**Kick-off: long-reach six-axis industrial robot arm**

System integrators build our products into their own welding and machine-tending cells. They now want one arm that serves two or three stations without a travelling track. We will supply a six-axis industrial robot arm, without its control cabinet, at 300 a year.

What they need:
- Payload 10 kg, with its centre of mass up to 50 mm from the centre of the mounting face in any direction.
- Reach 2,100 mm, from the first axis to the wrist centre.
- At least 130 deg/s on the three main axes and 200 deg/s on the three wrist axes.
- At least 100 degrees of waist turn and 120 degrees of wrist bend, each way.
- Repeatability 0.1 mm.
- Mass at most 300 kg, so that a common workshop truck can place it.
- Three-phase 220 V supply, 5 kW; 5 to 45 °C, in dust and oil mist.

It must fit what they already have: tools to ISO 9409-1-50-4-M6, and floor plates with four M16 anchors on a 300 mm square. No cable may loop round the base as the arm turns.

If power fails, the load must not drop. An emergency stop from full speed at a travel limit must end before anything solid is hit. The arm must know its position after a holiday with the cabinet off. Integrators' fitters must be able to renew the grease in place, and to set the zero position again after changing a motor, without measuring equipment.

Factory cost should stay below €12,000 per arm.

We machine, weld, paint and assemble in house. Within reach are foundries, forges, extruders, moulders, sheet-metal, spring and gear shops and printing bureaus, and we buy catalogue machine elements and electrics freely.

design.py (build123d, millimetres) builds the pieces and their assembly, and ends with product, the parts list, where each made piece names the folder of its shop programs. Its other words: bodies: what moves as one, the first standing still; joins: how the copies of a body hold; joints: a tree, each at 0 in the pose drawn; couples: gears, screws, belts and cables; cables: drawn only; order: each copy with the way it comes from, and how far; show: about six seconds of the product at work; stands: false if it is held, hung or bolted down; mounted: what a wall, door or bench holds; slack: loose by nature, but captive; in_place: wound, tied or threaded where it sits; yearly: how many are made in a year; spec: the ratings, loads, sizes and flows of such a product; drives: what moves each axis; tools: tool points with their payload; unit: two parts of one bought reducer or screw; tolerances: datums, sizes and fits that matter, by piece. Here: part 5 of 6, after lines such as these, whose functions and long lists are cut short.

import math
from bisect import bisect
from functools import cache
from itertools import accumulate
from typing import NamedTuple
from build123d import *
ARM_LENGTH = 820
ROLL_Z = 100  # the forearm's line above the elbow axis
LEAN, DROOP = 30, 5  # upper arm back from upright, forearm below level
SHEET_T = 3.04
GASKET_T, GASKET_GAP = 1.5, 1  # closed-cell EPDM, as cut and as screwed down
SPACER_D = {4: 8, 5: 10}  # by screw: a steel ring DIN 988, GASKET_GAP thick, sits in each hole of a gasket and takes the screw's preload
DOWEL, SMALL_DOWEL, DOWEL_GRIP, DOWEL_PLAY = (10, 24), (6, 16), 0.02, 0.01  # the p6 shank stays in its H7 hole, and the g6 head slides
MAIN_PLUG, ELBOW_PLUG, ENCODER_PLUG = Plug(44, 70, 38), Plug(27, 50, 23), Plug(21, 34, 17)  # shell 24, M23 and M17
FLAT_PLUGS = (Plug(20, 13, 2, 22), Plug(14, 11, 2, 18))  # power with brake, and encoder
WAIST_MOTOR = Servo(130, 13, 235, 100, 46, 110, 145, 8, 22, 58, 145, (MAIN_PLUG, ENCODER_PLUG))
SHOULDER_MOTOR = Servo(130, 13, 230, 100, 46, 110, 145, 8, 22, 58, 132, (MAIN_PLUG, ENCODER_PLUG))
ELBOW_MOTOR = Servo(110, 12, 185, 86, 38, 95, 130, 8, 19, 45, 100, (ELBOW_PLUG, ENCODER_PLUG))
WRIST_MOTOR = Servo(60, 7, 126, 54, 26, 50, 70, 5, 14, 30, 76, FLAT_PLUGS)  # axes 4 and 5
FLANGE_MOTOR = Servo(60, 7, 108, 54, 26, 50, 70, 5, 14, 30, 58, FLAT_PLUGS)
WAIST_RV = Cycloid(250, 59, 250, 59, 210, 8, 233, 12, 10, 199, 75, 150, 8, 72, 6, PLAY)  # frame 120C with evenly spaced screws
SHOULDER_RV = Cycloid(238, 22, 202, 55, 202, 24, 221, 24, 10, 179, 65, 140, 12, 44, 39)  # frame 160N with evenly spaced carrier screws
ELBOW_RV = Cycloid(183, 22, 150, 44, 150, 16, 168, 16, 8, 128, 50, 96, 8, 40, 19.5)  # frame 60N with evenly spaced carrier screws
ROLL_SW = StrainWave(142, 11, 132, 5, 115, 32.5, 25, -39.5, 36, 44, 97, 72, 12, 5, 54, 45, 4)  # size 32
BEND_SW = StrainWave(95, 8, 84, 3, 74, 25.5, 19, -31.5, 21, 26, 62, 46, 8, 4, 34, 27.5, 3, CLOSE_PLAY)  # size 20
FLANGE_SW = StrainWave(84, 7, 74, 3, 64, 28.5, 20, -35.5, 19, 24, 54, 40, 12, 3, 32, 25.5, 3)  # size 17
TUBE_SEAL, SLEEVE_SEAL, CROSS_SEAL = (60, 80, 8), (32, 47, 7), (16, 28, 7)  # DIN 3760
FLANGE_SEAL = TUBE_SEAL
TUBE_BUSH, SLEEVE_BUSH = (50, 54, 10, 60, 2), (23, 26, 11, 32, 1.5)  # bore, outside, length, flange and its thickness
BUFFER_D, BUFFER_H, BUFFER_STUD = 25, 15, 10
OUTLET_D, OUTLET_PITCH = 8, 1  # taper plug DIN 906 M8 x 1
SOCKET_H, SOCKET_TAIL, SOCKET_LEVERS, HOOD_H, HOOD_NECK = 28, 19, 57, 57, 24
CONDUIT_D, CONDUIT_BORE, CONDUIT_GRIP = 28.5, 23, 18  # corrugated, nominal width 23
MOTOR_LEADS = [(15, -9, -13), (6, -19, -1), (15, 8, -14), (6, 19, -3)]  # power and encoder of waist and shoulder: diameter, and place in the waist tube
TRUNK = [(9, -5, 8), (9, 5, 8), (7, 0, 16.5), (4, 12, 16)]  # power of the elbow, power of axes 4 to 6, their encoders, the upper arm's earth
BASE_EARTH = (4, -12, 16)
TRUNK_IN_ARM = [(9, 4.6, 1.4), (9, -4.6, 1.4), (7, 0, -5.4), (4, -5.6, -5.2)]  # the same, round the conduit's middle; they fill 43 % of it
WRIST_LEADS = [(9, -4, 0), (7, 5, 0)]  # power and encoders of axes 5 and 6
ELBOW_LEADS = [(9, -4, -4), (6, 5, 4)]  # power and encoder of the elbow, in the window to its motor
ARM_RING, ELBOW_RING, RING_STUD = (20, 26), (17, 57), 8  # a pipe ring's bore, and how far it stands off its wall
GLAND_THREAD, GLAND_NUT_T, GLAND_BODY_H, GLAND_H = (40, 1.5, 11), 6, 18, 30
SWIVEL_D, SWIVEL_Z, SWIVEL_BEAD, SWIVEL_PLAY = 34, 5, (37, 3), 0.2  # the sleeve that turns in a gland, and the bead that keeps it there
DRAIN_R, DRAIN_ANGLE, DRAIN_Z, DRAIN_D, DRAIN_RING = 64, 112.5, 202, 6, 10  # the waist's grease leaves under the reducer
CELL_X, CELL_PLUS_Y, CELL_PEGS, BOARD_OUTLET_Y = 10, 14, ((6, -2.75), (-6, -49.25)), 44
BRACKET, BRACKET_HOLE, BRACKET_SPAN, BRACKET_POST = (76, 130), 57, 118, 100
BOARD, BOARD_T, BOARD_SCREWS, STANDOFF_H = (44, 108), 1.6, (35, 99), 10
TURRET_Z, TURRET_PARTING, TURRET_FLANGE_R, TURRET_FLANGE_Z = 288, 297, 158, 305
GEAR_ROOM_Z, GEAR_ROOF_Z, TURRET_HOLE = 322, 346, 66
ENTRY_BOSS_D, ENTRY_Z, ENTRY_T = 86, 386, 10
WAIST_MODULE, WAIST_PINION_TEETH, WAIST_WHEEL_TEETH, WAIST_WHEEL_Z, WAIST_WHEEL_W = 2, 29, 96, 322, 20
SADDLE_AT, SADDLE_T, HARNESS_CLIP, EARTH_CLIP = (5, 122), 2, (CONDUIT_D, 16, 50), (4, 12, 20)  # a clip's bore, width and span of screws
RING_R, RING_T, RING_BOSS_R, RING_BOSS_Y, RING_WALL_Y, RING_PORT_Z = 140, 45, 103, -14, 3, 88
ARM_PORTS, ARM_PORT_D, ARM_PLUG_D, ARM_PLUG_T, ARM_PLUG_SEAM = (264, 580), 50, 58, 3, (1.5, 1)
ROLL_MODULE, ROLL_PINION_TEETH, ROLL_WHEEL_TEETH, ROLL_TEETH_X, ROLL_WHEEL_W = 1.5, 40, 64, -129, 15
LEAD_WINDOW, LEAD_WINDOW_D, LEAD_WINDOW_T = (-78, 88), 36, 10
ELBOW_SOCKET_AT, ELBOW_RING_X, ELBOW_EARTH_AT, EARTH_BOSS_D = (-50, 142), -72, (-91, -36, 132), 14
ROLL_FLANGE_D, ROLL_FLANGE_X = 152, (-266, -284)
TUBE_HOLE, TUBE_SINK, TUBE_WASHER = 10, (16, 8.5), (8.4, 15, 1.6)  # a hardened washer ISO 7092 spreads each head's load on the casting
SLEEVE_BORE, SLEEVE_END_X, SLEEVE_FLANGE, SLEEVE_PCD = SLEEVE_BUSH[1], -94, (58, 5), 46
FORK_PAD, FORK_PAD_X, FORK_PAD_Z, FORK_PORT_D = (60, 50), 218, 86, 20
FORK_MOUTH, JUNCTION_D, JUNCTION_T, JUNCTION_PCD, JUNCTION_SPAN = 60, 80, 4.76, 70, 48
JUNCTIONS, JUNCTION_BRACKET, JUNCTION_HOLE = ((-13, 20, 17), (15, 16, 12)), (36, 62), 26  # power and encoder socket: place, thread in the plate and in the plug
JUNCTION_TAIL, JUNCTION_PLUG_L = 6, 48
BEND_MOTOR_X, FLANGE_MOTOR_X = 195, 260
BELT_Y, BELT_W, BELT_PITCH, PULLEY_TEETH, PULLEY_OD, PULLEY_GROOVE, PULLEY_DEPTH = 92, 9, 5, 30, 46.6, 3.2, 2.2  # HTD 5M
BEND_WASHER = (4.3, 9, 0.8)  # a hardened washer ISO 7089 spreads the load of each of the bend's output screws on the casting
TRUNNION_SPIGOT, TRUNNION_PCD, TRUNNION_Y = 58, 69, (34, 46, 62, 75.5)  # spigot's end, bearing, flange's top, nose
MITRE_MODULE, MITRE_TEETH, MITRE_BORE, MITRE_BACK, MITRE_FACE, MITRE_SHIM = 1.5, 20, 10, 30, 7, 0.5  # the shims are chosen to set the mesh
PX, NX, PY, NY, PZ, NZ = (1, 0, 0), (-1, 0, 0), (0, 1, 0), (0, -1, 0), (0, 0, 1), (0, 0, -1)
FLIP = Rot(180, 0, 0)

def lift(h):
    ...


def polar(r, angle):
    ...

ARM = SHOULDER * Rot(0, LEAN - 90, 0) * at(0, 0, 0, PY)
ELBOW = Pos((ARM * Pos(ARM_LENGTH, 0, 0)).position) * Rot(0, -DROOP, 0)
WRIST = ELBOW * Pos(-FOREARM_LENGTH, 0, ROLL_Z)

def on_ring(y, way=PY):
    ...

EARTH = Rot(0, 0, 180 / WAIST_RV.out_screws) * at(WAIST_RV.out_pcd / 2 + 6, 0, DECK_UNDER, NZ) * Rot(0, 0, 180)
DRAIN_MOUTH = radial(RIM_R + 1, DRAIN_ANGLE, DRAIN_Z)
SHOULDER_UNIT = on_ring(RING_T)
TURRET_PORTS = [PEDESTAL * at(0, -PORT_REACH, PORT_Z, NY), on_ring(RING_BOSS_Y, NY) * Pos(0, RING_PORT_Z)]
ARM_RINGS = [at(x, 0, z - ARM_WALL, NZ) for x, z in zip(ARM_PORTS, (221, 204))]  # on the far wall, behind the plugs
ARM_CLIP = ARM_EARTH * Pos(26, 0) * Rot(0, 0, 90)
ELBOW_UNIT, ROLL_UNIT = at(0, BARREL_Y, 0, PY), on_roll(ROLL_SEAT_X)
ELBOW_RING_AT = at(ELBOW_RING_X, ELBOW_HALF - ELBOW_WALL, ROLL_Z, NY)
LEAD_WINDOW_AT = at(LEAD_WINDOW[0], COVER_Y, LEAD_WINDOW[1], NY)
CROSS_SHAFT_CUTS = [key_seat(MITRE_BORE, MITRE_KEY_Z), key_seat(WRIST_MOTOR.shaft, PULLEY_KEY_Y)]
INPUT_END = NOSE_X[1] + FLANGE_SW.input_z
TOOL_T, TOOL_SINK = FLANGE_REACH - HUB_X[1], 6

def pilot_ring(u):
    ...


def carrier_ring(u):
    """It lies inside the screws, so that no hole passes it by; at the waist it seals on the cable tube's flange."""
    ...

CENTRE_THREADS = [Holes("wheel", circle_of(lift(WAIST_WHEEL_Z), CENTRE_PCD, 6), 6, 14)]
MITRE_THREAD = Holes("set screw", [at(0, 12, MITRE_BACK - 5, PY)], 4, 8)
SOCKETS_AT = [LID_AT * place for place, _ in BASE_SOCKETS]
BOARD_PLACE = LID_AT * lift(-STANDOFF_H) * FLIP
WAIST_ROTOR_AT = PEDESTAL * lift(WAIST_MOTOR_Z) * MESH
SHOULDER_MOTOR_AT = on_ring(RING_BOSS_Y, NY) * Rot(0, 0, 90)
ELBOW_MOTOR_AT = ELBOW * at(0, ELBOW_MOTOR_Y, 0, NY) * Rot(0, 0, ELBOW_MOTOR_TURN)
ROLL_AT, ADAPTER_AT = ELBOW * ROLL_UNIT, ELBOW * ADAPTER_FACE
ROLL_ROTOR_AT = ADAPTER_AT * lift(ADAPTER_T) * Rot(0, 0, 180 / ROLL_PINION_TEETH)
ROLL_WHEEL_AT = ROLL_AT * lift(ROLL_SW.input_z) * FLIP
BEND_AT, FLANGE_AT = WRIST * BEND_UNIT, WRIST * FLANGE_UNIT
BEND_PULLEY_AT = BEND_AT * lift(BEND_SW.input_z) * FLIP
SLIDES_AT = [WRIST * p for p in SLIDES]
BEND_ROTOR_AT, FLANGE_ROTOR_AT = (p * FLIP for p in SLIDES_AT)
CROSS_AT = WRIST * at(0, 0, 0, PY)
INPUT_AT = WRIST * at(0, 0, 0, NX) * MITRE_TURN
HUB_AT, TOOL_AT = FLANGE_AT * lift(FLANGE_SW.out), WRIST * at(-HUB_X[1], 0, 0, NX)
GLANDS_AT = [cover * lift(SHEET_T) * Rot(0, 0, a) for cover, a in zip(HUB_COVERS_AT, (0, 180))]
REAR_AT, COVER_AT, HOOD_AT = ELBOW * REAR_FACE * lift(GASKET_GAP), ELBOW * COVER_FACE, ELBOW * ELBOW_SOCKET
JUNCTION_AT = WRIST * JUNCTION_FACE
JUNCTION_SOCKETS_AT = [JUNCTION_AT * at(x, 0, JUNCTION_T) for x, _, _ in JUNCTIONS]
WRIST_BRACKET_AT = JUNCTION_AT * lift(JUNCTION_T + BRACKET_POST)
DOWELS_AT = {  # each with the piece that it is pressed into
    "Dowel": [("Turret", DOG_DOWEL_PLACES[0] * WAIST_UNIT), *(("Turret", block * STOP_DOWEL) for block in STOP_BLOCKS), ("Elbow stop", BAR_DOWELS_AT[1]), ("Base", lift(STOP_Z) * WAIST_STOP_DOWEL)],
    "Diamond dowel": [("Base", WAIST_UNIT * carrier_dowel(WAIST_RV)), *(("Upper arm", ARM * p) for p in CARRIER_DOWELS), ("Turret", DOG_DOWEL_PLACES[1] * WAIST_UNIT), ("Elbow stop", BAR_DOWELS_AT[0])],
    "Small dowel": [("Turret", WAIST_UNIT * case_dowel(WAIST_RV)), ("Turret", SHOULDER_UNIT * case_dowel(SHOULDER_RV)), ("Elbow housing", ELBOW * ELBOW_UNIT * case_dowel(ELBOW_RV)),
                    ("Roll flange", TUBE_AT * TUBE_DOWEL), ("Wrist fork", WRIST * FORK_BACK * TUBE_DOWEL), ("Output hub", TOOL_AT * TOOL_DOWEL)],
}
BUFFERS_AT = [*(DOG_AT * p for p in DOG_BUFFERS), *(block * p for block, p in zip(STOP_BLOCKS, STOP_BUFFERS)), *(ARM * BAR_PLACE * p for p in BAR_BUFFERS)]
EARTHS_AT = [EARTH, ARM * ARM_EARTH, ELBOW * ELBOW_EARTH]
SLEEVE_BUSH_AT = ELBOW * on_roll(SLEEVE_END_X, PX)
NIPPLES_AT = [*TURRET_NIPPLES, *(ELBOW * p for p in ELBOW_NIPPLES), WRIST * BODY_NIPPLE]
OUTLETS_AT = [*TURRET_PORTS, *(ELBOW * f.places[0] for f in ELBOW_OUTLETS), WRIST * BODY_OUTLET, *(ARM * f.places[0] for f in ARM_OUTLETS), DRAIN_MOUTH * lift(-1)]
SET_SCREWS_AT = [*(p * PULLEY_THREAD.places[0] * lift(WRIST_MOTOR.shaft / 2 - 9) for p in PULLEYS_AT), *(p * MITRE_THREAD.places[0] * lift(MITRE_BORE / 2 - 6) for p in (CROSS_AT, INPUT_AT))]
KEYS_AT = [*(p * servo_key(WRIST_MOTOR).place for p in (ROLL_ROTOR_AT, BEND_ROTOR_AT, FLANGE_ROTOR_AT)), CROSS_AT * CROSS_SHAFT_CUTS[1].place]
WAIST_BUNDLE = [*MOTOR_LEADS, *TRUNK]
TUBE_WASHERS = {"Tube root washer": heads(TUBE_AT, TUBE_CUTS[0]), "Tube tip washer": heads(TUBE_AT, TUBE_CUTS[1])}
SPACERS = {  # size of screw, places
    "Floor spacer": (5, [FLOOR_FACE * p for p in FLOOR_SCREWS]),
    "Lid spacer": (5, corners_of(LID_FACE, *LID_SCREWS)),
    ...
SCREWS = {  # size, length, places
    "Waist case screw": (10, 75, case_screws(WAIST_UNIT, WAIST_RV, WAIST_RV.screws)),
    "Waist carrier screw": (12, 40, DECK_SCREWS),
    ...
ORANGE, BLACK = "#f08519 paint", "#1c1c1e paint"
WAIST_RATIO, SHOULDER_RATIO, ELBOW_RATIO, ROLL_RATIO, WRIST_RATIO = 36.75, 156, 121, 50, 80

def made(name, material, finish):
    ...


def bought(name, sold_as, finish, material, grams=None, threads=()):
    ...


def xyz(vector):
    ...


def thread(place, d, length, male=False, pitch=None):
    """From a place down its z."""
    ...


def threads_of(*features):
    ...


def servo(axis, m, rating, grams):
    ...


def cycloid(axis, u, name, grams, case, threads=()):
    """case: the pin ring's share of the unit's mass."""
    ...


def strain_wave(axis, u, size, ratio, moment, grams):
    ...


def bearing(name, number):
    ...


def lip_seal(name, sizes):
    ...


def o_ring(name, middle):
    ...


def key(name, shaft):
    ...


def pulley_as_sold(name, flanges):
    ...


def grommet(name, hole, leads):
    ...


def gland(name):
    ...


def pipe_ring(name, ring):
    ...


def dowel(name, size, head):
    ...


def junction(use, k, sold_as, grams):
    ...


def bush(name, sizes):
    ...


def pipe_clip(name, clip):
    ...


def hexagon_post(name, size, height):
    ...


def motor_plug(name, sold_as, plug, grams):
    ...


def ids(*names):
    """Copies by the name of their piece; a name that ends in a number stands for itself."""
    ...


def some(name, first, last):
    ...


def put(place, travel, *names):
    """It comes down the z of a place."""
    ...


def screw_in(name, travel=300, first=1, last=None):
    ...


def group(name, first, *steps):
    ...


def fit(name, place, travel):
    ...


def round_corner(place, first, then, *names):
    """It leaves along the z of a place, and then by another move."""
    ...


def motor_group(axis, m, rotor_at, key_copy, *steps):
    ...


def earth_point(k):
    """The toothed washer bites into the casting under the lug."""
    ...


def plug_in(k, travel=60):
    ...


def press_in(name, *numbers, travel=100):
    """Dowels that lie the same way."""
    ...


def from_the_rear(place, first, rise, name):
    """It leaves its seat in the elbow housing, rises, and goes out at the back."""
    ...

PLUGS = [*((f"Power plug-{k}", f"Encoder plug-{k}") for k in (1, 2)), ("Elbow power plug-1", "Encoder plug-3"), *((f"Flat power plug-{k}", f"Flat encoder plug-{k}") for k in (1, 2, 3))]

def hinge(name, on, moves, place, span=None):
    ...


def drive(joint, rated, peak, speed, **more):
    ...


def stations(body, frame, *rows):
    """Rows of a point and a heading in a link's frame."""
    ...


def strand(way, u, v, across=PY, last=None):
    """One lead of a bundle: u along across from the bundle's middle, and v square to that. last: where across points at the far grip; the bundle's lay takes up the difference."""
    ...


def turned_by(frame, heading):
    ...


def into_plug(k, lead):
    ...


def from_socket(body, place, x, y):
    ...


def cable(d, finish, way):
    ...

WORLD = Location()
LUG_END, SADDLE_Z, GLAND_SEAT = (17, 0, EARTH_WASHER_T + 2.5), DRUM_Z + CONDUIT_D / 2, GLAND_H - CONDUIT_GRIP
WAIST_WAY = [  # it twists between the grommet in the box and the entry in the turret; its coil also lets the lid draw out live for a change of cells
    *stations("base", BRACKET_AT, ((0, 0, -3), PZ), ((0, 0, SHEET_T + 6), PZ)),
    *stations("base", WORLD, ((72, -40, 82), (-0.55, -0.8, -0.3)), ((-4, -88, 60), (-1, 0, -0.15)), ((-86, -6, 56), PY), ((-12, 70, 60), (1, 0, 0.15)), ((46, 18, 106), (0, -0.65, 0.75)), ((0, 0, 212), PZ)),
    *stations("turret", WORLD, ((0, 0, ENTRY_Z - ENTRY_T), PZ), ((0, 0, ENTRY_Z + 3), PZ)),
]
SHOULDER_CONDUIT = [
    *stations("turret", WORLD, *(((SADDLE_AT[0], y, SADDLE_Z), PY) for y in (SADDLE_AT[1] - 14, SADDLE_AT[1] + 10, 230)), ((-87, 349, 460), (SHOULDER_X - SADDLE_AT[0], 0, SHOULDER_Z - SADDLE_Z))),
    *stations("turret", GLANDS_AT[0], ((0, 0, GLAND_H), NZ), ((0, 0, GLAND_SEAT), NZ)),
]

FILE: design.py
ARM_WAY = [  # only the two pipe rings grip it
    *stations("turret", GLANDS_AT[0], ((0, 0, GLAND_SEAT), NZ)),
    *stations("upper arm", GLANDS_AT[0], ((0, 0, -GLAND_THREAD[2]), NZ)),
    *stations("upper arm", ARM, ((33, 0, 154), PX), ((85, 0, 157), (1, 0, 0.15))),
    *(row for p in ARM_RINGS for row in stations("upper arm", ARM * p, ((-8, 0, ARM_RING[1]), PX), ((8, 0, ARM_RING[1]), PX))),
    *stations("upper arm", ARM, ((ARM_LENGTH - 80, 0, 166), PX), ((ARM_LENGTH - 31, 0, 165), PX)),
    *stations("upper arm", GLANDS_AT[1], ((0, 0, 2 - GLAND_THREAD[2]), PZ)),
]
ELBOW_LOOP = ELBOW * Rot(0, -math.degrees(math.atan2(*ELBOW_SOCKET_AT[::-1])), 0)  # its x points from the axis to the hood
ELBOW_CONDUIT = [
    *stations("elbow", GLANDS_AT[1], ((0, 0, GLAND_SEAT), PZ), ((0, 0, GLAND_H), PZ)),
    *stations("elbow", ELBOW_LOOP, ((0, 285, 0), PY), ((90, 375, 0), PX), ((180, 285, 0), NY)),
    *stations("elbow", HOOD_AT, *(((0, 0, SOCKET_H + HOOD_H + HOOD_NECK - depth), NZ) for depth in (0, CONDUIT_GRIP))),
]
COIL_X, COIL_STEP, COIL_R = ROLL_FLANGE_X[1] - 105, 27, 30
ROLL_WAY = [  # it twists between the ring in the elbow and the grommet at the wrist; its coil lets the wrist stand off the tube to be plugged in
    *stations("elbow", ELBOW, ((ELBOW_RING_X + 8, 0, ROLL_Z), NX), ((SLEEVE_END_X, 0, ROLL_Z), NX)),
    *stations("forearm", ELBOW, ((ROLL_FLANGE_X[1] - 5, 0, ROLL_Z), NX)),
    *stations("forearm", ELBOW * lift(ROLL_Z), *(((COIL_X - k * COIL_STEP, *polar(COIL_R, 120 * k - 120)), (-3 * COIL_STEP, *polar(2 * math.pi * COIL_R, 120 * k - 30))) for k in range(7))),
    *stations("forearm", WRIST_BRACKET_AT, ((0, 0, SHEET_T + 6), NZ), ((0, 0, -3), NZ)),
]
LAST_STRETCH = [  # for each axis, power and encoder; those of roll, bend and flange are long enough to plug the motor in outside its bay
    (stations("turret", WORLD, ((-36, -32, 470), (-0.4, -0.5, 1)), ((-57, -115, 560), (0, -1, 0.5)), ((-57, -199, 577), NY)),
     stations("turret", WORLD, ((-45, -22, 490), (-0.15, -0.3, 1)), ((-45, -85, 610), (0, -0.8, 0.8)), ((-22, -170, 644), (0.3, -1, 0)))),
    (stations("turret", WORLD, ((4, -22, 570), (-0.1, -0.1, 1)), ((-50, -85, 668), (-0.6, -1, 0.2))),
     stations("turret", WORLD, ((14, -6, 590), (-0.1, 0, 1)), ((-62, -50, 650), (-0.7, -0.9, -0.1)), ((-100, -170, 622), (-0.4, -1, -0.2)))),
    ([], stations("elbow", ELBOW, ((-52, -130, 80), (0.3, -1, -0.2)), ((-39, -185, 72), NY))),
    (stations("elbow", ELBOW, ((-44, -12, 138), NY), ((-56, -44, 172), (-0.2, 0, 1)), ((-36, -44, 206), PX), ((-14, -43, 168), NZ)),
     stations("elbow", ELBOW, ((-54, -14, 137), NY), ((-66, -45, 174), (-0.2, 0, 1)), ((-26, -43, 216), PX), ((23, -39, 172), NZ))),
    (stations("forearm", WRIST, ((301, 8, 24), (-0.7, -0.3, 1)), ((279, -14, 46), (-0.8, -0.9, 0.3)), ((252, -26, 47), (-1, 0.2, 0)), ((230, -6, 44), (-0.6, 1, -0.1))),
     stations("forearm", WRIST, ((301, -22, 22), (-0.7, -0.4, 1)), ((276, -36, 48), (-1, -0.1, 0.6)), ((247, -12, 58), (-0.4, 1, 0)), ((231, 27, 48), (-0.5, 1, -0.3)))),
    (stations("forearm", WRIST, ((301, 22, -23), (-0.7, 0.4, -1)), ((272, 42, -45), (-1, 0.4, -0.2)), ((236, 49, -44), NX), ((216, 29, -43), NY), ((236, 10, -42), PX)),
     stations("forearm", WRIST, ((301, -12, -23), (-0.7, 0.1, -1)), ((270, -3, -56), (-1, 0.3, -0.3)), ((226, 11, -59), NX), ((205, -8, -53), (0, -1, 0.3)), ((226, -27, -43), (1, 0, 0.2)))),
]


def up_the_waist(socket, x, y):
    """From a socket in the lid to the turret's top; x and y: the lead's place in the tube."""
    return from_socket("base", SOCKETS_AT[socket], math.copysign(7, y), x) + strand(WAIST_WAY, y, -x, last=PY)


def along_the_trunk(k, socket):
    """As far as the gland on the shoulder's axis."""
    (_, x, y), (_, u, v) = TRUNK[k], TRUNK_IN_ARM[k]
    arch = stations("turret", WORLD, ((x + 1, y + 33, ENTRY_Z + 44 - y), PY))
    return up_the_waist(socket, x, y) + arch + strand(SHOULDER_CONDUIT[:-2], -u, -v, PX) + strand(ARM_WAY[:2], u, v, Plane(ARM).y_dir)


def base_loom():
    """Waist and shoulder, and the trunk to the elbow's hood."""
    leads = [(d, up_the_waist(k % 2, x, y) + LAST_STRETCH[k // 2][k % 2] + into_plug(k // 2, k % 2)) for k, (d, x, y) in enumerate(MOTOR_LEADS)]
    onward = [strand(ARM_WAY + ELBOW_CONDUIT, u, v, Plane(ARM).y_dir)[2:] for _, u, v in TRUNK_IN_ARM]
    return leads + [(TRUNK[k][0], along_the_trunk(k, socket) + onward[k]) for k, socket in enumerate((0, 0, 1))]


def elbow_loom():
    """From the elbow's socket to its own motor, the roll motor and the junction at the wrist."""
    leads = []
    for lead, ((d, x, y), (wrist_d, offset, _)) in enumerate(zip(ELBOW_LEADS, WRIST_LEADS)):
        window = stations("elbow", ELBOW * LEAD_WINDOW_AT, ((x, y, -LEAD_WINDOW_T), PZ), ((x, y, 3), PZ))
        junction_plug = stations("forearm", JUNCTION_SOCKETS_AT[lead], ((0, 0, 3 + JUNCTION_PLUG_L), NZ))
        over_the_ring = stations("elbow", ELBOW, ((LEAD_WINDOW[0] + 13 * lead, -2, 126), (0, -1, -1)))
        along_the_tube = strand(ROLL_WAY, offset, 0, last=turned_by(WRIST_BRACKET_AT, PX))
        leads += [(d, from_socket("elbow", HOOD_AT, -7, 19 - 11 * lead) + over_the_ring + window + LAST_STRETCH[2][lead] + into_plug(2, lead)),
                  (6, from_socket("elbow", HOOD_AT, 7, -2 + 8 * lead) + LAST_STRETCH[3][lead] + into_plug(3, lead)),
                  (wrist_d, from_socket("elbow", HOOD_AT, 7, -21 + 10 * lead) + along_the_tube + junction_plug)]
    return leads


def wrist_loom():
    tails = [[stations("forearm", place, ((0, v, -JUNCTION_T - JUNCTION_TAIL), NZ)) for place in JUNCTION_SOCKETS_AT] for v in (-3, 3)]
    return [(6, tails[k - 4][lead] + LAST_STRETCH[k][lead] + into_plug(k, lead)) for k in (4, 5) for lead in (0, 1)]


product = {
    "name": "Six-axis industrial robot arm, 10 kg, 2100 mm",
    "yearly": 300,
    "pieces": {  # before they are machined, the iron castings are stress-relieved and the aluminium ones aged to T6; the steps leave that out
        **made("Base", "ductile iron", ORANGE), **made("Turret", "ductile iron", ORANGE), **made("Upper arm", "ductile iron", ORANGE),
        **made("Elbow housing", "aluminium A356", ORANGE), **made("Elbow motor cover", "aluminium A356", ORANGE), **made("Forearm tube", "aluminium A356", ORANGE),
        **made("Wrist fork", "aluminium A356", ORANGE), **made("Wrist cover", "aluminium A356", ORANGE), **made("Wrist body", "aluminium A356", ORANGE),
        **made("Base lid", "mild steel S235", ORANGE), **made("Wrist motor plate", "mild steel S235", "zinc steel"), **made("Battery board", "FR4", "green plastic"),
        **made("Shoulder hub cover", "steel DC01", ORANGE), **made("Elbow hub cover", "steel DC01", ORANGE), **made("Harness bracket", "steel DC01", "zinc steel"),
        **made("Base floor", "steel DC01", "zinc steel"), **made("Junction plate", "mild steel S235", "zinc steel"), **made("Wrist bracket", "steel DC01", "zinc steel"),
        **{name: row for where in ("Floor", "Lid", "Shoulder hub", "Elbow hub", "Rear", "Wrist") for name, row in made(f"{where} gasket", "foam", "black rubber").items()},
        **made("Waist stop", "steel C45", ORANGE), **made("Waist dog", "steel C45", "blackened steel"), **made("Waist motor plate", "steel C45", ORANGE), **made("Waist motor adapter", "steel C45", "blackened steel"),
        **made("Shoulder stop", "steel C45", ORANGE), **made("Elbow stop", "steel C45", "blackened steel"), **made("Elbow rear cover", "aluminium 6061-T6", ORANGE),
        **made("Centre gear", "case-hardening steel 16MnCr5", "steel"), **made("Waist pinion", "case-hardening steel 16MnCr5", "steel"),
        **made("Roll gear", "case-hardening steel 16MnCr5", "steel"), **made("Roll pinion", "case-hardening steel 16MnCr5", "steel"),
        **made("Cable tube", "steel C45", "blackened steel"), **made("Roll motor adapter", "aluminium 6061-T6", "aluminium"), **made("Roll collar", "aluminium 6061-T6", ORANGE),
        **made("Roll flange", "steel C45", ORANGE), **made("Cable sleeve", "steel C45", "blackened steel"), **made("Bend pulley", "aluminium 6061-T6", "aluminium"),
        **made("Wrist trunnion", "aluminium 7075-T6", "aluminium"), **made("Cross shaft", "steel C45", "steel"), **made("Flange input shaft", "steel C45", "steel"),
        **made("Nose ring", "aluminium 6061-T6", ORANGE), **made("Output hub", "steel C45", ORANGE), **made("Tool flange", "steel C45", "blackened steel"),
        **servo("Waist", WAIST_MOTOR, "3 kW, 9.55 N m, 3000 rpm, 24 V brake 16 N m", 13000),
        **servo("Shoulder", SHOULDER_MOTOR, "3.5 kW, 11.1 N m, 3000 rpm (4500 at most), 24 V brake 20 N m", 13500),
        **servo("Elbow", ELBOW_MOTOR, "1.5 kW, 4.77 N m, 3000 rpm, 24 V brake 8 N m", 7000),
        **servo("Roll", WRIST_MOTOR, "400 W, 1.27 N m, 3000 rpm, 24 V brake 1.5 N m", 1700),
        **servo("Bend", WRIST_MOTOR, "400 W, 1.27 N m, 3000 rpm, 24 V brake 1.5 N m", 1700),
        **servo("Flange", FLANGE_MOTOR, "200 W, 0.64 N m, 3000 rpm, 24 V brake 1.5 N m", 1300),
        **cycloid("Waist", WAIST_RV, f"hollow cycloidal reducer size 120C, {WAIST_RATIO}:1, 1176 N m, with angular-contact main bearings for 2940 N m (5880 in an emergency stop)", 21000, 0.35, threads_of(*CENTRE_THREADS)),
        **cycloid("Shoulder", SHOULDER_RV, f"cycloidal reducer size 160N, {SHOULDER_RATIO}:1, 1600 N m, with angular-contact main bearings", 22100, 0.25),
        **cycloid("Elbow", ELBOW_RV, f"cycloidal reducer size 60N, {ELBOW_RATIO}:1, 600 N m, with angular-contact main bearings", 6300, 0.4),
        **strain_wave("Roll", ROLL_SW, 32, ROLL_RATIO, 580, 3600), **strain_wave("Bend", BEND_SW, 20, WRIST_RATIO, 187, 1200), **strain_wave("Flange", FLANGE_SW, 17, WRIST_RATIO, 124, 900),
        **bearing("Centre bearing", "deep groove ball bearing 6814-2RS C3, 70 x 90 x 10"), **bearing("Mitre bearing", "deep groove ball bearing 6003-2RS, 17 x 35 x 10"),
        **bearing("Bend bearing", "deep groove ball bearing 6816-2RS C3, 80 x 100 x 10"), **bearing("Cross bearing", "deep groove ball bearing 6002-2RS, 15 x 32 x 9"),
        **lip_seal("Cable tube seal", TUBE_SEAL), **lip_seal("Cross shaft seal", CROSS_SEAL), **lip_seal("Sleeve seal", SLEEVE_SEAL), **lip_seal("Flange seal", FLANGE_SEAL),
        **o_ring("Waist carrier O-ring", carrier_ring(WAIST_RV)), **o_ring("Shoulder carrier O-ring", carrier_ring(SHOULDER_RV)), **o_ring("Elbow carrier O-ring", carrier_ring(ELBOW_RV)),
        **o_ring("Waist case O-ring", pilot_ring(WAIST_RV)), **o_ring("Shoulder case O-ring", pilot_ring(SHOULDER_RV)), **o_ring("Drain O-ring", DRAIN_RING),
        **o_ring("Elbow case O-ring", pilot_ring(ELBOW_RV)), **o_ring("Motor O-ring", WAIST_MOTOR.pilot + 6), **o_ring("Elbow motor O-ring", ELBOW_MOTOR.pilot + 6),
        **key("Main motor key", WAIST_MOTOR.shaft), **key("Elbow motor key", ELBOW_MOTOR.shaft), **key("Wrist key", WRIST_MOTOR.shaft), **key("Mitre key", MITRE_BORE),
        **bought("Mitre gear", f"hardened mitre gear, module {MITRE_MODULE}, {MITRE_TEETH} teeth, bore {MITRE_BORE} with keyway", "steel", "steel", threads=threads_of(MITRE_THREAD)),
        **pulley_as_sold("Pulley", "two flanges"), **pulley_as_sold("Cross shaft pulley", "no flanges"),
        **{name: {"bought": f"timing belt HTD {2 * centres + PULLEY_TEETH * BELT_PITCH}-5M-{BELT_W}", "finish": "black rubber", "material": "rubber CR"} for name, centres in (("Bend belt", BEND_MOTOR_X), ("Flange belt", FLANGE_MOTOR_X))},
        **bought("Shim ring", "support ring DIN 988 14 x 20 x 1.5", "steel", "steel"), **bought("Mitre shim", f"shim ring DIN 988 {MITRE_BORE} x 16 x {MITRE_SHIM}", "steel", "steel"),
        **dowel("Dowel", DOWEL, "round head g6"), **dowel("Diamond dowel", DOWEL, "diamond head e8"), **dowel("Small dowel", SMALL_DOWEL, "diamond head e8"),
        **bought("Buffer", f"polyurethane buffer {BUFFER_D} x {BUFFER_H}, 90 Shore A, with M6 stud", "black rubber", "rubber PUR", 16, [thread(WORLD, 6, BUFFER_STUD, True)]),
        **bought("Grease nipple", "grease nipple DIN 71412 A M6 x 1", "zinc steel", "steel", threads=[thread(WORLD, 6, 5.5, True)]),
        **{name: bought(name, "taper screw plug DIN906 M8x1, steel, hexagon socket 4", "blackened steel", "steel", threads=[thread(WORLD, OUTLET_D, OUTLET_D, True, OUTLET_PITCH)])[name] for name in ("Grease plug", "Deck plug")},
        **bought("Lower arm plug", f"hole plug {ARM_PORT_D}", "black rubber", "rubber EPDM"), **bought("Upper arm plug", f"hole plug {ARM_PORT_D}", ORANGE, "rubber EPDM"),
        **bought("Tool port plug", f"hole plug {FORK_PORT_D}", ORANGE, "rubber EPDM"), **grommet("Harness grommet", BRACKET_HOLE, [*WAIST_BUNDLE, BASE_EARTH]), **grommet("Wrist grommet", JUNCTION_HOLE, WRIST_LEADS),
        **grommet("Waist cable entry", TURRET_HOLE, WAIST_BUNDLE), **grommet("Elbow cable entry", LEAD_WINDOW_D, ELBOW_LEADS), **pipe_ring("Arm pipe ring", ARM_RING), **pipe_ring("Elbow pipe ring", ELBOW_RING),
        **bush("Cable tube bush", TUBE_BUSH), **bush("Sleeve bush", SLEEVE_BUSH), **pipe_clip("Harness saddle", HARNESS_CLIP), **pipe_clip("Earth lead clip", EARTH_CLIP),
        **gland("Shoulder gland"), **gland("Elbow gland"),
        **bought("Gland nut", "split lock nut M{} x {}".format(*GLAND_THREAD), "black plastic", "PA6", threads=[thread(FLIP, GLAND_THREAD[0], GLAND_NUT_T, pitch=GLAND_THREAD[1])]),
        **bought("Power socket", "heavy-duty bulkhead connector size 24B, keyed, modular, 250 V: 6 poles 70 A, 3 poles 40 A, 24 poles 10 A, PE", "grey paint", "aluminium", 340),
        **bought("Signal socket", "heavy-duty bulkhead connector size 10B, keyed, 42 poles, 50 V 5 A, shielded", "grey paint", "aluminium", 170),
        **{name: bought(name, "heavy-duty connector set size 10B, housing and hood, keyed, modular, 250 V: 3 poles 40 A, 17 poles 10 A, 20 shielded poles, PE", "grey paint", "aluminium", 200)[name] for name in ("Elbow socket", "Elbow hood")},
        **motor_plug("Power plug", "keyed angled servo power plug, shell 24: 3 poles and PE 250 V 46 A, 2 poles for the brake", MAIN_PLUG, 170),
        **motor_plug("Elbow power plug", "keyed angled servo power plug M23, 5 poles + PE, 630 V 28 A", ELBOW_PLUG, 110),
        **motor_plug("Encoder plug", "keyed angled encoder plug M17, 7 poles", ENCODER_PLUG, 45),
        **motor_plug("Flat power plug", "keyed flat servo plug with captive screws: 3 poles and PE 250 V 10 A, 2 poles for the brake", FLAT_PLUGS[0], 10),
        **motor_plug("Flat encoder plug", "keyed flat encoder plug with captive screws, 7 poles, 50 V 1 A", FLAT_PLUGS[1], 6),
        **junction("power", 0, "9 poles + PE, 250 V 9 A", 40), **junction("encoder", 1, "8 poles, shielded, 30 V 2 A", 25),
        **bought("Earth lug", "crimp ring terminal M5, 4-6 mm2", "tin", "copper"), **bought("Earth washer", "serrated lock washer DIN 6798 A 5.3", "zinc steel", "steel"),
        **hexagon_post("Standoff", 3, STANDOFF_H), **hexagon_post("Bracket post", 5, BRACKET_POST),
        **{name: bought(name, "hardened washer ISO 7092 {} x {} x {}, 300 HV".format(*TUBE_WASHER), "zinc steel", "steel")[name] for name in TUBE_WASHERS},
        **bought("Bend output washer", "hardened washer ISO 7089 {} x {} x {}, 300 HV".format(*BEND_WASHER), "zinc steel", "steel"),
        **{name: bought(name, f"shim ring DIN 988 {size} x {SPACER_D[size]} x {GASKET_GAP}", "steel", "steel")[name] for name, (size, _) in SPACERS.items()},
        "Set screw, thread lock": {"bought": "ISO4026 M4x6"},
        **{name: {"bought": f"ISO4762 M{size}x{length}", "finish": "blackened steel"} for name, (size, length, _) in SCREWS.items()},
    },
    "bodies": {
        "base": ids("Base"),
        "turret": ids("Turret", "Waist reducer case", "Waist main bearing", "Waist case screw", "Waist case O-ring", "Shoulder case O-ring", "Centre bearing outer ring-2", "Cable tube seal", "Waist cable entry", "Harness saddle", "Saddle screw", "Waist dog", "Waist dog screw",
                      "Waist motor plate", "Motor plate screw", "Waist motor adapter", "Waist adapter screw", "Waist motor", "Waist motor screw", "Motor O-ring-1", "Motor O-ring-2", "Shoulder reducer case", "Shoulder main bearing", "Shoulder case screw",
                      "Shoulder motor", "Shoulder motor screw", "Shoulder stop", "Shoulder stop screw", *some("Grease plug", 1, 2), *some("Grease nipple", 1, 2), *some("Buffer", 1, 4), *PLUGS[0], *PLUGS[1],
                      *some("Dowel", 1, 3), "Diamond dowel-4", *some("Small dowel", 1, 2)),
        "centre gear": ids("Centre gear", "Waist reducer input", "Centre gear screw, thread lock", "Centre bearing inner ring"),
        "waist rotor": ids("Waist motor rotor", "Waist pinion", "Waist pinion screw, thread lock", "Main motor key-1"),
        "shoulder rotor": ids("Shoulder motor rotor", "Shoulder reducer input", "Shoulder input screw, thread lock", "Main motor key-2"),
        "upper arm": ids("Upper arm", "Shoulder reducer carrier", "Shoulder carrier O-ring", "Shoulder carrier screw", "Lower arm plug", "Upper arm plug", "Elbow stop", "Elbow stop screw", *some("Buffer", 5, 6),
                         "Elbow reducer carrier", "Elbow carrier O-ring", "Elbow carrier screw", "Shoulder hub cover", "Elbow hub cover", "Hub cover screw", "Hub cover spacer", "Earth washer-2", "Earth lug-2", "Earth screw-2", "Earth lead clip", "Earth clip screw",
                         "Shoulder hub gasket", "Elbow hub gasket", "Shoulder gland", "Elbow gland", "Gland nut", "Arm pipe ring", "Dowel-4", *some("Diamond dowel", 2, 3), "Diamond dowel-5", *some("Grease plug", 6, 7)),
        "shoulder swivel": ids("Shoulder gland swivel"),
        "elbow swivel": ids("Elbow gland swivel"),
        "elbow": ids("Elbow housing", "Elbow reducer case", "Elbow main bearing", "Elbow case O-ring", "Elbow case screw", "Elbow motor", "Elbow motor O-ring", "Elbow motor screw", "Elbow motor cover", "Motor cover screw",
                     "Elbow rear cover", "Rear cover screw", "Rear gasket", "Rear cover spacer", *some("Grease nipple", 3, 4), *some("Grease plug", 3, 4), "Roll motor adapter", "Adapter screw, thread lock", "Roll motor", "Roll motor screw", "Roll reducer housing", "Roll collar",
                     "Collar screw", "Sleeve seal", "Small dowel-3", "Elbow socket", "Elbow socket screw", "Elbow hood", "Elbow cable entry", "Elbow pipe ring", "Earth washer-3", "Earth lug-3", "Earth screw-3", *PLUGS[2], *PLUGS[3]),
        "elbow rotor": ids("Elbow motor rotor", "Elbow reducer input", "Elbow input screw, thread lock", "Elbow motor key"),
        "roll rotor": ids("Roll motor rotor", "Roll pinion", "Roll pinion screw, thread lock", "Wrist key-1"),
        "roll gear": ids("Roll gear", "Roll reducer input", "Roll gear screw, thread lock"),
        "forearm": ids("Forearm tube", "Roll reducer output", "Roll flange", "Roll output screw", "Cable sleeve", "Sleeve bush", "Sleeve screw", "Tube root screw", "Tube tip screw", *TUBE_WASHERS, "Wrist cover spacer", "Wrist fork", "Tool port plug", "Wrist cover",
                       "Wrist cover screw", "Wrist motor plate", "Slide screw, thread lock", "Bend motor", "Bend motor screw", "Flange motor", "Flange motor screw", "Bend belt", "Flange belt", "Bend reducer housing",
                       "Bend case screw", "Bend bearing outer ring", *some("Small dowel", 4, 5), "Wrist gasket", *PLUGS[4], *PLUGS[5], "Junction plate", "Junction screw", "Junction power socket",
                       "Junction encoder socket", "Junction power plug", "Junction encoder plug", "Wrist bracket", "Wrist grommet", *some("Bracket post", 3, 4), *some("Post screw", 3, 4), *some("Bracket screw", 3, 4)),
        "bend rotor": ids("Bend motor rotor", "Pulley-1", "Wrist key-2", "Set screw, thread lock-1"),
        "bend pulley": ids("Bend pulley", "Bend reducer input", "Bend pulley screw, thread lock"),
        "flange rotor": ids("Flange motor rotor", "Pulley-2", "Wrist key-3", "Set screw, thread lock-2"),
        "wrist": ids("Wrist body", "Bend reducer output", "Bend output washer", "Bend output screw", "Wrist trunnion", "Trunnion screw", "Bend bearing inner ring", "Mitre bearing outer ring", "Cross bearing outer ring", "Flange reducer housing", "Flange case screw",
                     "Nose ring", "Nose ring screw", "Flange seal", "Cross shaft seal", "Grease nipple-5", "Grease plug-5"),
        "cross shaft": ids("Cross shaft", "Mitre bearing inner ring", "Cross bearing inner ring", "Shim ring", "Cross shaft pulley", "Wrist key-4", "Mitre gear-1", "Mitre shim-1", "Mitre key-1", *some("Set screw, thread lock", 3, 4)),
        "flange input": ids("Flange input shaft", "Flange reducer input", "Input shaft screw, thread lock", "Mitre gear-2", "Mitre shim-2", "Mitre key-2", "Set screw, thread lock-5"),
        "flange": ids("Tool flange", "Output hub", "Flange reducer output", "Hub screw", "Tool flange screw", "Small dowel-6"),
    },
    # The grease rooms' fixed faces that have no O-ring (waist motor plate and adapter, roll adapter, motor, reducer and sleeve, trunnion, flange reducer) get liquid gasket,
    # and plugs and screws that reach into a grease room get thread sealant; neither holds anything, and neither is listed
    "joins": [[*ids(a, b), "press"] for a, b in (
        ("Centre bearing outer ring-1", "Waist reducer carrier"), ("Centre bearing inner ring-1", "Waist reducer input"), ("Centre bearing inner ring-2", "Waist reducer input"),
        ("Bend bearing inner ring", "Wrist trunnion"), ("Mitre bearing outer ring", "Wrist trunnion"), ("Cross bearing outer ring", "Wrist trunnion"),
        ("Mitre bearing inner ring", "Cross shaft"), ("Cross bearing inner ring", "Cross shaft"), ("Cable tube seal", "Turret"), ("Cross shaft seal", "Wrist trunnion"), ("Sleeve seal", "Elbow housing"),
        ("Flange seal", "Nose ring"), ("Lower arm plug", "Upper arm"), ("Upper arm plug", "Upper arm"), ("Tool port plug", "Wrist fork"),
        ("Cable tube bush-1", "Cable tube"), ("Cable tube bush-2", "Cable tube"), ("Sleeve bush", "Cable sleeve"), ("Waist cable entry", "Turret"), ("Elbow cable entry", "Elbow housing"),
        ("Harness grommet", "Harness bracket"), ("Wrist grommet", "Wrist bracket"),
        *((f"{name}-{k}", piece) for name, rows in DOWELS_AT.items() for k, (piece, _) in enumerate(rows, 1)))]
    + [["Centre bearing outer ring-2", "Turret-1", "glue"], ["Bend bearing outer ring-1", "Wrist fork-1", "glue"]],
    "joints": [
        hinge("waist", "base", "turret", lift(TURRET_Z), [-115, 115]),  # the controller's limit; the dog meets its stop near 162
        hinge("shoulder", "turret", "upper arm", SHOULDER_UNIT, [-120 - LEAN, 70 - LEAN]),  # 120 forward and 70 back from upright
        hinge("elbow", "upper arm", "elbow", ELBOW * ELBOW_UNIT, [-60 + LEAN + DROOP, 75 + LEAN + DROOP]),  # 60 down and 75 up from square to the upper arm
        hinge("roll", "elbow", "forearm", ROLL_AT, [-150, 150]),  # roll, bend and flange have the controller's limits only
        hinge("bend", "forearm", "wrist", CROSS_AT, [-120, 120]),  # the tool flange meets the fork near 136
        hinge("flange", "wrist", "flange", FLANGE_AT, [-360, 360]),
        hinge("centre gear", "turret", "centre gear", lift(WAIST_WHEEL_Z)),
        hinge("waist rotor", "turret", "waist rotor", WAIST_ROTOR_AT),
        hinge("shoulder rotor", "turret", "shoulder rotor", on_ring(RING_BOSS_Y)),
        hinge("elbow rotor", "elbow", "elbow rotor", ELBOW_MOTOR_AT),
        hinge("roll gear", "elbow", "roll gear", ROLL_AT * lift(ROLL_SW.input_z)),
        hinge("roll rotor", "elbow", "roll rotor", ROLL_ROTOR_AT * FLIP),
        hinge("bend pulley", "forearm", "bend pulley", BEND_AT),
        hinge("bend rotor", "forearm", "bend rotor", BEND_ROTOR_AT),
        hinge("flange input", "wrist", "flange input", INPUT_AT * lift(INPUT_END)),
        hinge("cross shaft", "wrist", "cross shaft", CROSS_AT * lift(TRUNNION_Y[1])),
        hinge("flange rotor", "forearm", "flange rotor", SLIDES_AT[1]),
        *({**hinge(f"{hub} swivel", "upper arm", f"{hub} swivel", place * lift(SWIVEL_Z)), "slack": True} for hub, place in zip(("shoulder", "elbow"), GLANDS_AT)),
    ],
    "couples": [
        {"follows": "centre gear", "drive": "waist", "ratio": -WAIST_RATIO, "between": ids("Waist reducer input", "Waist reducer carrier"), "unit": True},
        {"follows": "waist rotor", "drive": "centre gear", "ratio": -WAIST_WHEEL_TEETH / WAIST_PINION_TEETH, "between": ids("Waist pinion", "Centre gear")},
        {"follows": "shoulder rotor", "drive": "shoulder", "ratio": SHOULDER_RATIO, "between": ids("Shoulder reducer input", "Shoulder reducer carrier"), "unit": True},
        {"follows": "elbow rotor", "drive": "elbow", "ratio": ELBOW_RATIO, "between": ids("Elbow reducer input", "Elbow reducer carrier"), "unit": True},
        {"follows": "roll gear", "drive": "roll", "ratio": -ROLL_RATIO, "between": ids("Roll reducer input", "Roll reducer output"), "unit": True},
        {"follows": "roll rotor", "drive": "roll gear", "ratio": -ROLL_WHEEL_TEETH / ROLL_PINION_TEETH, "between": ids("Roll pinion", "Roll gear")},
        {"follows": "bend pulley", "drive": "bend", "ratio": -WRIST_RATIO, "between": ids("Bend reducer input", "Bend reducer output"), "unit": True},
        {"follows": "bend rotor", "drive": "bend pulley", "between": ids("Pulley-1", "Bend pulley"), "belt": "Bend belt-1"},
        {"follows": "flange input", "drive": "flange", "ratio": -WRIST_RATIO, "between": ids("Flange reducer input", "Flange reducer output"), "unit": True},
        {"follows": "cross shaft", "drive": "flange input", "ratio": -1, "between": ids("Mitre gear-1", "Mitre gear-2")},
        {"follows": "flange rotor", "drive": "cross shaft", "between": ids("Pulley-2", "Cross shaft pulley"), "belt": "Flange belt-1"},  # the belt passes the bend axis, so this rotor also turns once with the bend, which the controller allows for
    ],
    "drives": [
        drive("waist", 925, 2450, 148), drive("shoulder", 1470, 2700, 148), drive("elbow", 490, 1029, 148),
        drive("roll", 71, 210, 222), drive("bend", 34, 74, 222), drive("flange", 22, 43, 222, **{"with": "bend"}),
    ],
    "tools": [{"on": "Tool flange-1", "at": xyz((TOOL_AT * lift(TOOL_T)).position), "payload_kg": 10}],

    # Electrics. The cabinet holds the six drives, which limit each motor's current and heat, the brake relays and the two-channel stop circuit, which cuts the drives and lets the brakes close.
    #   Its controller limits the shoulder's torque to 2,500 N m at long reach, for the waist's bearings. Where shoulder and elbow lift the stretched, loaded arm together,
    #   it slows them to 130 deg/s and eases them up to that speed, so that the supply's 5 kW suffice.
    #   The harness is three looms, made and tested beforehand: from the base's sockets to waist, shoulder and the elbow's hood; from the elbow's socket to elbow, roll and the junction; from the junction to bend and flange.
    #   Motor rails, 3 x 220 V from the drives, by the power socket; every wire and contact bears its motor's peak:
    #     waist 13 A (39 peak) and shoulder 15 A (45 peak) on 6 mm2, 70 A poles and 46 A plugs; elbow 6 A (18 peak) on 1.5 mm2, 40 A poles and a 28 A plug;
    #     roll and bend 2.8 A (8.4 peak) and flange 1.6 A (4.8 peak) on 0.75 mm2, 10 A poles and plugs, and the 9 A junction.
    #   Brake rail, 24 V 3.6 A from the cabinet's relays: a core for each brake in the power leads, and a common return; 0.9 A on axes 1 to 3 and 0.3 A on axes 4 to 6.
    #   Encoder rail, 5 V 0.9 A from the drives, with one RS-485 pair each: by the signal socket and the shielded encoder leads. No power plug fits an encoder's socket.
    #   Backup rail, 3.6 V 0.3 mA from the battery board's fused cells: its lead joins the encoder leads at the signal socket.
    #   Earth: from the power socket to screws of their own in the base and the upper arm, from the elbow's socket to one in its housing, and as a core of each power lead to each motor's frame, which earths turret and forearm.
    "cables": [
        *(cable(d, "black rubber", way) for d, way in (*base_loom(), *elbow_loom(), *wrist_loom())),
        *(cable(CONDUIT_D, "black plastic", way) for way in (SHOULDER_CONDUIT, ELBOW_CONDUIT)),  # corrugated conduit round the trunk, where it lies outside
        cable(3, "red plastic", stations("base", BOARD_PLACE, ((0, BOARD_OUTLET_Y, BOARD_T + 6), PZ)) + stations("base", WORLD, ((208, 22, 62), (0, 1, 0.4))) + stations("base", SOCKETS_AT[1], ((0, -22, -SOCKET_TAIL), PZ))),
        cable(BASE_EARTH[0], "green plastic", from_socket("base", SOCKETS_AT[0], 7, -36) + strand(WAIST_WAY[:2], BASE_EARTH[2], -BASE_EARTH[1])
              + stations("base", WORLD, ((105, 30, 110), (-0.4, 0.4, 1)), ((66, 62, 160), (-1, 0.2, 0.5)), ((38, 34, 180), (0.2, -1, 0.4))) + stations("base", EARTH, (LUG_END, NX))),
        cable(TRUNK[3][0], "green plastic", along_the_trunk(3, 0) + stations("upper arm", ARM * ARM_CLIP, ((0, -6, EARTH_CLIP[0] / 2), PY)) + stations("upper arm", EARTHS_AT[1], (LUG_END, NX))),
        cable(TRUNK[3][0], "green plastic", from_socket("elbow", HOOD_AT, 7, 22) + stations("elbow", ELBOW, ((ELBOW_EARTH_AT[0] + 3, 12, ELBOW_EARTH_AT[2]), NY)) + stations("elbow", EARTHS_AT[2], (LUG_END, NX))),
    ],
    "order": [  # the looms are drawn in, contact modules or small plugs first, before the split entries and the covers close; here the plugs go in with their motors
        {"put": ids("Base")},
        *earth_point(1), press_in("Dowel", 5), put(WORLD, 120, "Waist stop"), screw_in("Waist stop screw"), press_in("Diamond dowel", 1), put(WORLD, 100, "Deck plug", "Drain O-ring"), put(DRAIN_MOUTH, 100, "Grease plug-8"),
        group("waist reducer", ("Waist reducer case", "Waist reducer carrier", "Waist main bearing"),
              put(WORLD, 60, "Centre bearing inner ring-1", "Centre bearing outer ring-1"), put(WORLD, 120, "Waist reducer input"), put(WORLD, 120, "Centre gear"), screw_in("Centre gear screw, thread lock"),
              put(WORLD, 60, "Centre bearing inner ring-2", "Centre bearing outer ring-2"), put(WORLD, 150, "Waist case O-ring"), put(FLIP, 30, "Waist carrier O-ring")),
        group("turret", ("Turret",),
              put(FLIP, 120, "Cable tube seal"), press_in("Dowel", 1), press_in("Diamond dowel", 4), press_in("Small dowel", 1), fit("waist reducer", FLIP, 200), screw_in("Waist case screw"),
              put(FLIP, 250, "Cable tube"), screw_in("Cable tube screw"), put(FLIP, 60, "Cable tube bush-1"), round_corner(WORLD, 30, Vector(PX) * 250, "Cable tube bush-2"),
              round_corner(WORLD, 16, Vector(PX) * 250, "Waist cable entry"), put(FLIP, 150, "Waist dog"), screw_in("Waist dog screw", 120), *(put(BUFFERS_AT[k], 250, f"Buffer-{k + 1}") for k in (0, 1))),
        fit("turret", WORLD, 200), screw_in("Waist carrier screw"),
        put(WORLD, 350, "Waist motor plate"), screw_in("Motor plate screw", 350), put(WORLD, 350, "Waist motor adapter"), screw_in("Waist adapter screw", 350),
        motor_group("Waist", WAIST_MOTOR, WAIST_ROTOR_AT, "Main motor key-1", put(FLIP, 120, "Motor O-ring-1"), put(FLIP, 120, "Waist pinion"), screw_in("Waist pinion screw, thread lock")),
        fit("Waist motor", WORLD, 450), screw_in("Waist motor screw", 350),
        group("shoulder reducer", ("Shoulder reducer case", "Shoulder reducer carrier", "Shoulder main bearing"), put(SHOULDER_UNIT * FLIP, 60, "Shoulder case O-ring"), put(SHOULDER_UNIT, 30, "Shoulder carrier O-ring")),
        press_in("Small dowel", 2, travel=200), press_in("Dowel", 2, 3, travel=200), fit("shoulder reducer", SHOULDER_UNIT, 250), screw_in("Shoulder case screw"),
        *(step for k in (1, 2) for step in (group(f"stop {k}", (f"Shoulder stop-{k}",), put(BUFFERS_AT[k + 1], 60, f"Buffer-{k + 2}")), fit(f"stop {k}", SHOULDER_UNIT, 200))),
        screw_in("Shoulder stop screw"),
        group("stop bar", ("Elbow stop",), press_in("Dowel", 4), press_in("Diamond dowel", 5)),
        group("upper arm", ("Upper arm",), put(ARM * FLIP, 150, "Arm pipe ring"), put(ARM * FLIP, 80, "Lower arm plug", "Upper arm plug"), press_in("Diamond dowel", 2, 3), fit("stop bar", ARM * FLIP, 80), screw_in("Elbow stop screw"),
              *(put(BUFFERS_AT[k], 250, f"Buffer-{k + 1}") for k in (4, 5)), *(put(OUTLETS_AT[k], 60, f"Grease plug-{k + 1}") for k in (5, 6))),
        fit("upper arm", ARM, 200), screw_in("Shoulder carrier screw"), *earth_point(2), put(ARM, 120, "Earth lead clip"), screw_in("Earth clip screw"),
        *(put(p, 250, f"Grease plug-{k + 1}") for k, p in enumerate(TURRET_PORTS)),
        motor_group("Shoulder", SHOULDER_MOTOR, SHOULDER_MOTOR_AT, "Main motor key-2", put(ARM, 120, "Motor O-ring-2"), put(ARM, 120, "Shoulder reducer input"), screw_in("Shoulder input screw, thread lock")),
        fit("Shoulder motor", SHOULDER_MOTOR_AT, 350), screw_in("Shoulder motor screw", 350),
        *(put(NIPPLES_AT[k], 300, f"Grease nipple-{k + 1}") for k in (0, 1)), plug_in(0, 100), plug_in(1, 900),
        group("elbow reducer", ("Elbow reducer case", "Elbow reducer carrier", "Elbow main bearing"), put(ARM * FLIP, 40, "Elbow case O-ring"), put(ARM, 30, "Elbow carrier O-ring")),
        motor_group("Elbow", ELBOW_MOTOR, ELBOW_MOTOR_AT, "Elbow motor key", put(ARM, 120, "Elbow motor O-ring"), put(ARM, 150, "Elbow reducer input"), screw_in("Elbow input screw, thread lock"), plug_in(2)),
        motor_group("Roll", WRIST_MOTOR, ROLL_ROTOR_AT, "Wrist key-1", put(ROLL_AT, 80, "Roll motor adapter"), screw_in("Roll motor screw"), put(ROLL_AT, 80, "Roll pinion"), screw_in("Roll pinion screw, thread lock"), plug_in(3)),
        group("roll reducer", ("Roll reducer housing", "Roll reducer output", "Roll reducer input"), put(ROLL_WHEEL_AT, 80, "Roll gear"), screw_in("Roll gear screw, thread lock")),
        group("roll flange", ("Roll flange",), press_in("Small dowel", 4)),  # pressed on the bench, so that no bearing takes the force
        group("elbow", ("Elbow housing",),
              press_in("Small dowel", 3), fit("elbow reducer", ARM, 120), screw_in("Elbow case screw"), put(COVER_AT, 60, "Elbow cable entry"), fit("Elbow motor", ELBOW_MOTOR_AT, 250), screw_in("Elbow motor screw"),
              put(ROLL_AT, 200, "Sleeve seal"), fit("roll reducer", ROLL_AT, 200), put(ROLL_AT, 100, "Roll collar"), screw_in("Collar screw"), fit("roll flange", ROLL_AT, 100), screw_in("Roll output screw"),
              put(ROLL_AT, 300, "Cable sleeve"), screw_in("Sleeve screw"), from_the_rear(SLEEVE_BUSH_AT, 14, 42, "Sleeve bush"), from_the_rear(ELBOW * ELBOW_RING_AT, 12, 34, "Elbow pipe ring"),
              *earth_point(3), put(HOOD_AT, 120, "Elbow socket"), screw_in("Elbow socket screw"), fit("Roll motor", ADAPTER_AT, 300), screw_in("Adapter screw, thread lock"),
              *(put(places[k], 200, f"Grease {name}-{k + 1}") for name, places in (("nipple", NIPPLES_AT), ("plug", OUTLETS_AT)) for k in (2, 3))),
        fit("elbow", ARM * FLIP, 450), screw_in("Elbow carrier screw"),
        group("flange reducer", ("Flange reducer housing", "Flange reducer output", "Flange reducer input"),
              put(FLANGE_AT * FLIP, 100, "Flange input shaft"), screw_in("Input shaft screw, thread lock"), put(FLANGE_AT * FLIP, 60, "Mitre shim-2"), put(INPUT_AT * CROSS_SHAFT_CUTS[0].place, 80, "Mitre key-2"),
              put(FLANGE_AT * FLIP, 60, "Mitre gear-2"), put(SET_SCREWS_AT[4], 80, "Set screw, thread lock-5")),
        group("cross shaft", ("Cross shaft",), put(ARM, 80, "Mitre bearing inner ring", "Mitre bearing outer ring")),
        group("trunnion", ("Wrist trunnion",),
              put(ARM * FLIP, 60, "Bend bearing inner ring", "Bend bearing outer ring"), fit("cross shaft", ARM * FLIP, 120), put(ARM, 70, "Cross shaft seal"),
              put(ARM, 50, "Cross bearing inner ring", "Cross bearing outer ring"), put(ARM * FLIP, 60, "Mitre shim-1"), put(CROSS_AT * CROSS_SHAFT_CUTS[0].place, 80, "Mitre key-1"),
              put(ARM * FLIP, 60, "Mitre gear-1"), put(SET_SCREWS_AT[3], 80, "Set screw, thread lock-4"), put(ARM, 60, "Shim ring"), put(KEYS_AT[3], 80, "Wrist key-4"),
              put(ARM, 60, "Cross shaft pulley"), put(SET_SCREWS_AT[2], 80, "Set screw, thread lock-3")),
        group("bend reducer", ("Bend reducer housing", "Bend reducer output", "Bend reducer input"), put(BEND_PULLEY_AT, 60, "Bend pulley"), screw_in("Bend pulley screw, thread lock")),
        group("nose", ("Nose ring",), put(FLANGE_AT, 40, "Flange seal")),
        group("output hub", ("Output hub",), press_in("Small dowel", 6)),
        group("wrist body", ("Wrist body",), put(NIPPLES_AT[4], 60, "Grease nipple-5"), put(OUTLETS_AT[4], 60, "Grease plug-5")),
        group("junction", ("Junction plate",), put(JUNCTION_AT, 40, "Junction power socket", "Junction encoder socket"), put(JUNCTION_AT, 40, *some("Bracket post", 3, 4)), screw_in("Post screw", 60, 3, 4)),
